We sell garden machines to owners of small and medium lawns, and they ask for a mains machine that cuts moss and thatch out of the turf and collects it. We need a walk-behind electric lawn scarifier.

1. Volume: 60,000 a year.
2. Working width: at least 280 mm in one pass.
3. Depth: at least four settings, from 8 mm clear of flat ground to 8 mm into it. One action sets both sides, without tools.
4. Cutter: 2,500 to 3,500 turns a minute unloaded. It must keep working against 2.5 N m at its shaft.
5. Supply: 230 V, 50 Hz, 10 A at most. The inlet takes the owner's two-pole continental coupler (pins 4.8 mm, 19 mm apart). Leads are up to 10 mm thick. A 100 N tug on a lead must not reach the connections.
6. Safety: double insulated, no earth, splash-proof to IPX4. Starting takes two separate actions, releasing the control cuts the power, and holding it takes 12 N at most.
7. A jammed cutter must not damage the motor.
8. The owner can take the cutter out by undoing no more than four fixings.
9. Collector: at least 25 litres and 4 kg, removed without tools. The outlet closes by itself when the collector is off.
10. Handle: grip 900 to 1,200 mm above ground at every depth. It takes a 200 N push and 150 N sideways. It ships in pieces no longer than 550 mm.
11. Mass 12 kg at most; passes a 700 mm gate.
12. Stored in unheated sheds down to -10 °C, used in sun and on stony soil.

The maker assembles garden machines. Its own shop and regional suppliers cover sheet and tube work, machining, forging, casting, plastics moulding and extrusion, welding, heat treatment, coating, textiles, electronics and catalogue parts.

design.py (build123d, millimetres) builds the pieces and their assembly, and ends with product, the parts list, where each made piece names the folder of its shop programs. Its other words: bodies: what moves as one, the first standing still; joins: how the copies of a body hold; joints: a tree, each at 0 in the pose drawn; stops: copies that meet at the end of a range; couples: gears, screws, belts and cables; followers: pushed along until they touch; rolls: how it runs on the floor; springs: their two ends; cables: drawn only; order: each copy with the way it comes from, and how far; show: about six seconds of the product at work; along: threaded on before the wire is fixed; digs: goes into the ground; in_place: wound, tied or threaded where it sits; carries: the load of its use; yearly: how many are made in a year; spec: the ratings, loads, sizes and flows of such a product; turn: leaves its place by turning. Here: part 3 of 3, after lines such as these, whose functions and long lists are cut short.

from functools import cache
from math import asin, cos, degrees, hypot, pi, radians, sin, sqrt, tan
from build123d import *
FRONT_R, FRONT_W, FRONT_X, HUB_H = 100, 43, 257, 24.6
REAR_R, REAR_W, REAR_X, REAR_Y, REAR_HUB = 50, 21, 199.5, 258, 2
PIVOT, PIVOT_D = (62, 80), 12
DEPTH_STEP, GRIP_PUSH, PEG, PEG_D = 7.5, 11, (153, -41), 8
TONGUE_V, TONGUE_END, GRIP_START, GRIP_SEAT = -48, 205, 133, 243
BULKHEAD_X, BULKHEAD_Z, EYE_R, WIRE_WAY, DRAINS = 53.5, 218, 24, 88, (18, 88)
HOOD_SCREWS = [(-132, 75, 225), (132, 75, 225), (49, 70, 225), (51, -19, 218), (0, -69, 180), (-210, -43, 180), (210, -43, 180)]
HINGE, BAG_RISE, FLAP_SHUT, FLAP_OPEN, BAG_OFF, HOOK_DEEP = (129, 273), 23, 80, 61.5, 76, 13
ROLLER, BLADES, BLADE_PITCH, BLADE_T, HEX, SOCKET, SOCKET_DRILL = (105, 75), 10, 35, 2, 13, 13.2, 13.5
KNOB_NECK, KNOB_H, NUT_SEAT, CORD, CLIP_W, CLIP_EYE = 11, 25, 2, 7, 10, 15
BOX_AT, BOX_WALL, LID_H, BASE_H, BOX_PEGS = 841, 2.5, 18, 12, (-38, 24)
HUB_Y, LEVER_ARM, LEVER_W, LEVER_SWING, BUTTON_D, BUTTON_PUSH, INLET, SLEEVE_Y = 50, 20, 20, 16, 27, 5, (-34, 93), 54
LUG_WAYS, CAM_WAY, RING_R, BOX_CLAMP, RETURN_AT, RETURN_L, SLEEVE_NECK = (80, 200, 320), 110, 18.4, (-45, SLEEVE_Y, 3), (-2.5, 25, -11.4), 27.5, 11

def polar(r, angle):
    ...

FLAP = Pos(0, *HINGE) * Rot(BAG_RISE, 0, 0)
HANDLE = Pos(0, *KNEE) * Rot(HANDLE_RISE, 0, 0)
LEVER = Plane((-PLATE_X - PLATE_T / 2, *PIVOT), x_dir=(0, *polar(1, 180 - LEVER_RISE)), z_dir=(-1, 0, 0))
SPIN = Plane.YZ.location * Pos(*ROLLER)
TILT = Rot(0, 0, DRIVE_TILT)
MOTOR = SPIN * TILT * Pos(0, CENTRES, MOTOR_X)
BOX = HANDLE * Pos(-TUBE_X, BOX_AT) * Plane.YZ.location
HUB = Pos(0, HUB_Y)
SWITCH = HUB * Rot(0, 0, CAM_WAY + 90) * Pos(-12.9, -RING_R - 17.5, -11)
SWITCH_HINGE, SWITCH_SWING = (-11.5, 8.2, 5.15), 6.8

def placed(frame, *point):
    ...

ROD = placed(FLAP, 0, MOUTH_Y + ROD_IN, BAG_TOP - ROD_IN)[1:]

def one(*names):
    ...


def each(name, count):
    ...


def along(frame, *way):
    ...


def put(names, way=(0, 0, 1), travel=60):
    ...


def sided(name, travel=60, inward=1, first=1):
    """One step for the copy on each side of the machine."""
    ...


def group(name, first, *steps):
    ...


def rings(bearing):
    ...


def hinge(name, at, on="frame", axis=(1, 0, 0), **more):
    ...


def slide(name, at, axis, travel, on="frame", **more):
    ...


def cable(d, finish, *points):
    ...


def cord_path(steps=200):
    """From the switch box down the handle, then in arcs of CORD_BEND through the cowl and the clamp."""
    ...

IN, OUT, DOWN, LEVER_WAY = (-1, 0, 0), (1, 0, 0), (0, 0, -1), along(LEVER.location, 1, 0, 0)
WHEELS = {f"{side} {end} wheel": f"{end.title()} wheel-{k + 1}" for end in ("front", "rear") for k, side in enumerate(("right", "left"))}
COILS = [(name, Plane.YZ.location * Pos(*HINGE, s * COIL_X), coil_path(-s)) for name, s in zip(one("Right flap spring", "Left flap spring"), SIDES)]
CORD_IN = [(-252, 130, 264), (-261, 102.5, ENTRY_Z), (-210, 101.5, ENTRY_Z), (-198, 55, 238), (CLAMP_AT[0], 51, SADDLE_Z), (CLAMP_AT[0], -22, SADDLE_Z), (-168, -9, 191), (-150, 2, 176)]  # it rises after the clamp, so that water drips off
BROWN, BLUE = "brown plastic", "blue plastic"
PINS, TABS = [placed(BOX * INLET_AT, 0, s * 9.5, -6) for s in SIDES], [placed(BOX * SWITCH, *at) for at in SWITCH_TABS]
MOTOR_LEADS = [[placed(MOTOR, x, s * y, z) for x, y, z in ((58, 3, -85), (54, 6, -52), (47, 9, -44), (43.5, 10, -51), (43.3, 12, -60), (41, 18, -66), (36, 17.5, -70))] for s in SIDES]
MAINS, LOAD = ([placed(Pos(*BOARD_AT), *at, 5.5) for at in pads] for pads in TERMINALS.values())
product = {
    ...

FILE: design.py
    "bodies": {
        "frame": one("Chassis"),
        "depth": [*one("Axle", "Depth lever", "Link plate"), *each("Wheel bush", 2), *each("Wheel washer", 2), *each("Wheel nut", 2)],
        "grip": [*one("Outer grip", "Inner grip"), *each("Grip screw", 3)],
        **{body: [wheel, wheel.replace("Front wheel", "Wheel trim")] if "Front" in wheel else [wheel] for body, wheel in WHEELS.items()},
        "motor": one("Motor rotor", "Small pulley", "Set screw"),
        "roller": [*one("Large pulley", "Spindle", "Cross pin", "Circlip", "Spindle bearing inner", "Cover bearing inner", "Roller bearing inner", "Roller shaft", "Roller collar", "Roller washer", "Roller nut"),
                   *each("Blade", BLADES), *each("Spacer", BLADES - 1)],
        "flap": one("Flap"),
        "bag": one("Bag hoop", "Bag carrier", "Bag roof", "Bag wall", "Bag floor"),
        "button": one("Button"),
        "lever": one("Switch lever"),
        "switch": one("Switch arm"),
    },
    "joins": [
        *([*one(a, b), "press"] for a, b in (("Spindle bearing outer", "Drive bracket"), ("Fan shroud", "Motor frame"), ("Roller bearing outer", "Bearing housing"), ("Cross pin", "Spindle"),
                                             ("Spindle bearing inner", "Spindle"), ("Cover bearing inner", "Spindle"), ("Roller bearing inner", "Roller shaft"))),
        *([insert, "Bearing block-1", "press"] for insert in each("Block insert", 2)),  # knurled, and set hot
        *([*two, "overmould"] for two in zip(each("Wing knob", 4), each("Knob nut", 4))),
        *([*two, "snap"] for two in zip(each("Wheel trim", 2) + each("Cord clip", 2), each("Front wheel", 2) + one("Lower tube", "Middle tube"))),
        [*one("Circlip", "Spindle"), "snap"],
        [*one("Roller collar", "Roller shaft"), "weld"],
        *([*two, "weld"] for two in zip(each("Cradle", 4), sorted(2 * each("Middle tube", 2)))),
        [*one("Cord hanger", "Upper handle"), "linked"],  # it swings and slides on the tube, and rests on the box
        [*one("Bag carrier", "Bag hoop"), "weld"],  # two spot welds, where the wires cross
        *([cloth, "Bag wall-1", "sew"] for cloth in one("Bag roof", "Bag floor")),
    ],

    "joints": [
        hinge("depth", (0, *PIVOT), range=[-2 * DEPTH_STEP, 2 * DEPTH_STEP], after={"grip": GRIP_PUSH}, holds_by=one("Inner grip", "Chassis")),
        slide("grip", placed(LEVER.location, *PEG), along(LEVER.location, -1, 0, 0), GRIP_PUSH, "depth"),
        *(hinge(body, (0, 0, FRONT_R), "depth") if "front" in body else hinge(body, (0, REAR_Y, REAR_R)) for body in WHEELS),
        hinge("motor", placed(MOTOR)),
        hinge("roller", (0, *ROLLER)),
        hinge("flap", (0, *HINGE), range=[-FLAP_SHUT, FLAP_OPEN]),
        slide("bag", (0, *ROD), (0, *polar(1, BAG_OFF)), 500, loose=True, after={"flap": FLAP_OPEN}),
        slide("button", placed(BOX * HUB), OUT, BUTTON_PUSH),
        hinge("lever", placed(BOX * HUB), range=[-LEVER_SWING, 0], after={"button": BUTTON_PUSH}),
        hinge("switch", placed(BOX * SWITCH, *SWITCH_HINGE), axis=along(BOX * SWITCH, *DOWN), range=[0, SWITCH_SWING]),
    ],
    "stops": [{"joint": "flap", "at": -FLAP_SHUT, "between": one("Flap", "Chassis")}, {"joint": "flap", "at": FLAP_OPEN, "between": one("Flap", "Hood")},
              {"joint": "button", "at": BUTTON_PUSH, "between": one("Button", "Box base")},
              *({"joint": "lever", "at": at, "between": one("Switch lever", "Box lid")} for at in (-LEVER_SWING, 0))],

    "couples": [{"follows": "roller", "drive": "motor", "between": one("Large pulley", "Small pulley"), "belt": "Belt-1"}],
    "followers": [{"joint": "switch", "between": one("Switch arm", "Switch lever"), "toward": -1}],
    "rolls": {"along": [0, -1, 0], "wheels": [[*wheel] for wheel in WHEELS.items()]},

    "springs": [
        {"copy": "Grip spring-1", "from": ["depth", placed(LEVER.location, TONGUE_END, TONGUE_V)], "to": ["grip", placed(LEVER.location, GRIP_SEAT, TONGUE_V)]},
        {"copy": "Button spring-1", "from": ["button", placed(BOX * HUB, 0, 0, -24)], "to": ["frame", placed(BOX * HUB, 0, 0, BASE_H - BOX_WALL)]},
        {"copy": "Return spring-1", "from": ["lever", placed(BOX, *RETURN_AT)], "to": ["frame", placed(BOX * Pos(-RETURN_L), *RETURN_AT)]},
        *({"copy": name, "from": ["frame", placed(frame, *path[0])], "to": ["flap", placed(frame, *path[3])]} for name, frame, path in COILS),
    ],
    "cables": [
        cable(CORD, "black rubber", *cord_path()),
        cable(2.4, BROWN, PINS[0], placed(BOX, -27, 98, -10), placed(BOX, -14, 116, -11), TABS[0]),
        cable(2.4, BROWN, TABS[1], *(placed(BOX, *p) for p in ((-6, 124, -12), (-30, 118, -13), (-35, 80, -12), (-34, 62, -7), (-38, SLEEVE_Y)))),
        cable(2.4, BLUE, PINS[1], placed(BOX, -32, 111, -8), placed(BOX, -14, 118, -5), TABS[2]),
        cable(2.4, BLUE, TABS[3], *(placed(BOX, *p) for p in ((-5, 127, -5), (-34, 124, -6), (-51, 100, -9), (-41, 78, -7), (-33, 64, -2), (-38, SLEEVE_Y)))),
        *(cable(2.4, colour, CORD_IN[-1], (x - 16, y, z + 3), (x, y, z)) for colour, (x, y, z) in zip((BROWN, BLUE), MAINS)),
        *(cable(2.4, colour, (x, y, z), (x + 18, y, z + 4), *((BULKHEAD_X + u, WIRE_WAY + v, BULKHEAD_Z - 3) for u in (-20, 0, 15)), *run)
          for colour, (x, y, z), v, run in zip((BROWN, BLUE), LOAD, (-1.5, 1.5), MOTOR_LEADS)),
    ],
    "digs": each("Blade", BLADES),
    "order": [
        group("drive", one("Drive bracket"), put(one("Motor frame", "Motor rotor"), IN), put(each("Motor screw", 4), OUT), put("Fan shroud-1", IN, 90), put(rings("Spindle"), OUT), put("Spindle-1", OUT),
              put("Cross pin-1", along(SPIN * TILT, 1, 0, 0)), put("Large pulley-1", OUT), put("Circlip-1", OUT), put(rings("Cover"), OUT), put("Belt-1", OUT), put("Small pulley-1", OUT),
              put("Set screw-1", along(SPIN * TILT, 1, 0, 0)), put("Belt cover-1", OUT), put(each("Cover screw", 2), OUT)),
        group("block", one("Bearing block"), put(each("Block insert", 2), DOWN)),
        group("housing", one("Bearing housing"), put(rings("Roller"), OUT)),
        group("blades", one("Roller shaft"), put("Roller collar-1", OUT),
              *(put(name, IN, 400) for two in zip(each("Blade", BLADES), [*each("Spacer", BLADES - 1), "Roller washer-1"]) for name in two), put("Roller nut-1", IN), put("@housing", IN)),
        group("depth lever", one("Depth lever"), put("Grip spring-1", LEVER_WAY), put("Outer grip-1", IN), put("Inner grip-1", OUT), put(each("Grip screw", 3), OUT)),
        group("bag", one("Bag hoop"), put("Bag carrier-1", along(FLAP, 0, 1, -1)), *({"put": [cloth], "in_place": "wound"} for cloth in one("Bag roof", "Bag wall", "Bag floor"))),  # sewn round the hoop
        group("flap", one("Flap"), put("Right flap spring-1", OUT), put("Left flap spring-1", IN)),
        *(group(f"knob {k}", [f"Knob nut-{k}"], put(f"Wing knob-{k}", IN if k < 3 else OUT)) for k in range(1, 5)),  # each knob is moulded round its nut
        group("lid", one("Box lid"), put("Switch lever-1", OUT), put("Button-1", OUT), put("Return spring-1", OUT), put(one("Switch body", "Switch arm"), OUT),
              put("Cord sleeve-1", OUT), put("Cord clamp-2", OUT), put(["Clamp screw-3", "Clamp screw-4"], OUT), put("Button spring-1", OUT)),
        *(group(f"middle {k}", [f"Middle tube-{k}"], put([f"Cradle-{2 * k - 1}", f"Cradle-{2 * k}"], way)) for k, way in ((1, IN), (2, OUT))),
        group("base", one("Box base"), put(one("Inlet body", "Inlet pins"), IN), put(each("Inlet screw", 2), IN)),
        group("bow", one("Upper handle"), put("Cord hanger-1", along(HANDLE, 0, -1, 0), 320), put("@lid", IN), put("@base", OUT), put(each("Box screw", 4), OUT)),
        {"put": one("Chassis")},
        {**put("@drive", travel=240), "turn": {"at": placed(MOTOR), "axis": OUT, "angle": -29.5}},
        put("Drive screw-1"), put("@block", DOWN, 180), put(each("Deck washer", 3)), put(each("Deck screw", 3)),
        {"put": ["@blades"], "path": [[-14, 0, 0], [0, 0, -160]]},
        put(each("Housing washer", 2), DOWN, 80), put(each("Housing bolt", 2), DOWN, 100),
        put("Axle-1", OUT, 560), put("Link plate-1", OUT), put("@depth lever", IN), *sided("Large washer"), *sided("Pivot screw"),
        *sided("Wheel bush"), *sided("Front wheel"), *sided("Wheel washer"), *sided("Wheel nut"), *sided("Wheel trim"),
        put(each("Rear wheel", 2), (0, 1, 0), 100), *sided("Stub axle"), *sided("Large washer", 30, -1, 3), *sided("Pivot screw", 30, -1, 3),
        put("Filter board-1"), put(each("Board screw", 2)), put("Cord clamp-1"), put(each("Clamp screw", 2)),
        put("@bag", (0, *polar(1, BAG_OFF)), 250), put("@flap", (0, 0.3, 1), 100), *sided("Hinge pin", 40, -1), *sided("Hinge screw", 30),  # the user hangs the bag last, under the lifted flap
        put("Hood-1", travel=140), put(each("Hood screw", len(HOOD_SCREWS)), travel=80),
        put(each("Lower tube", 2), travel=80), *sided("Socket screw"),
        put("@middle 1", IN), put("@middle 2", OUT),
        put("@bow", along(HANDLE, 0, 1, 0), 100),
        *(step for k, s in enumerate((-1, -1, 1, 1), 1) for step in (put(f"Handle bolt-{k}", (-s, 0, 0)), put(f"@knob {k}", (s, 0, 0)))),
        put(each("Cord clip", 2), IN),
    ],
    "show": [
        {"move": {"grip": GRIP_PUSH}, "seconds": 0.4}, {"move": {"depth": DEPTH_STEP}, "seconds": 0.5}, {"move": {"depth": 0}, "seconds": 0.5}, {"move": {"grip": 0}, "seconds": 0.3},
        {"move": {"button": BUTTON_PUSH}, "seconds": 0.4}, {"move": {"lever": -LEVER_SWING}, "seconds": 0.5},
        {"move": {"motor": 12240, "roll": 500}, "seconds": 3, "steady": True}, {"move": {"lever": 0}, "seconds": 0.3}, {"move": {"button": 0}, "seconds": 0.2},
    ],
    "carries": [{"on": one("Bag hoop"), "newtons": 50}],
    "spec": {"volts": 230, "watts": 1500, "ip": 24, "grams": 10500,
             "work": [{"drive": "lever", "by": "hand", "out": "switch", "travel": 6, "newtons": 35}],
             "loads": [{"on": "Upper handle-1", "newtons": 200, "way": along(HANDLE, 0, -1, 0)}, {"joint": "roller", "newton_metres": 2.9}]},
}
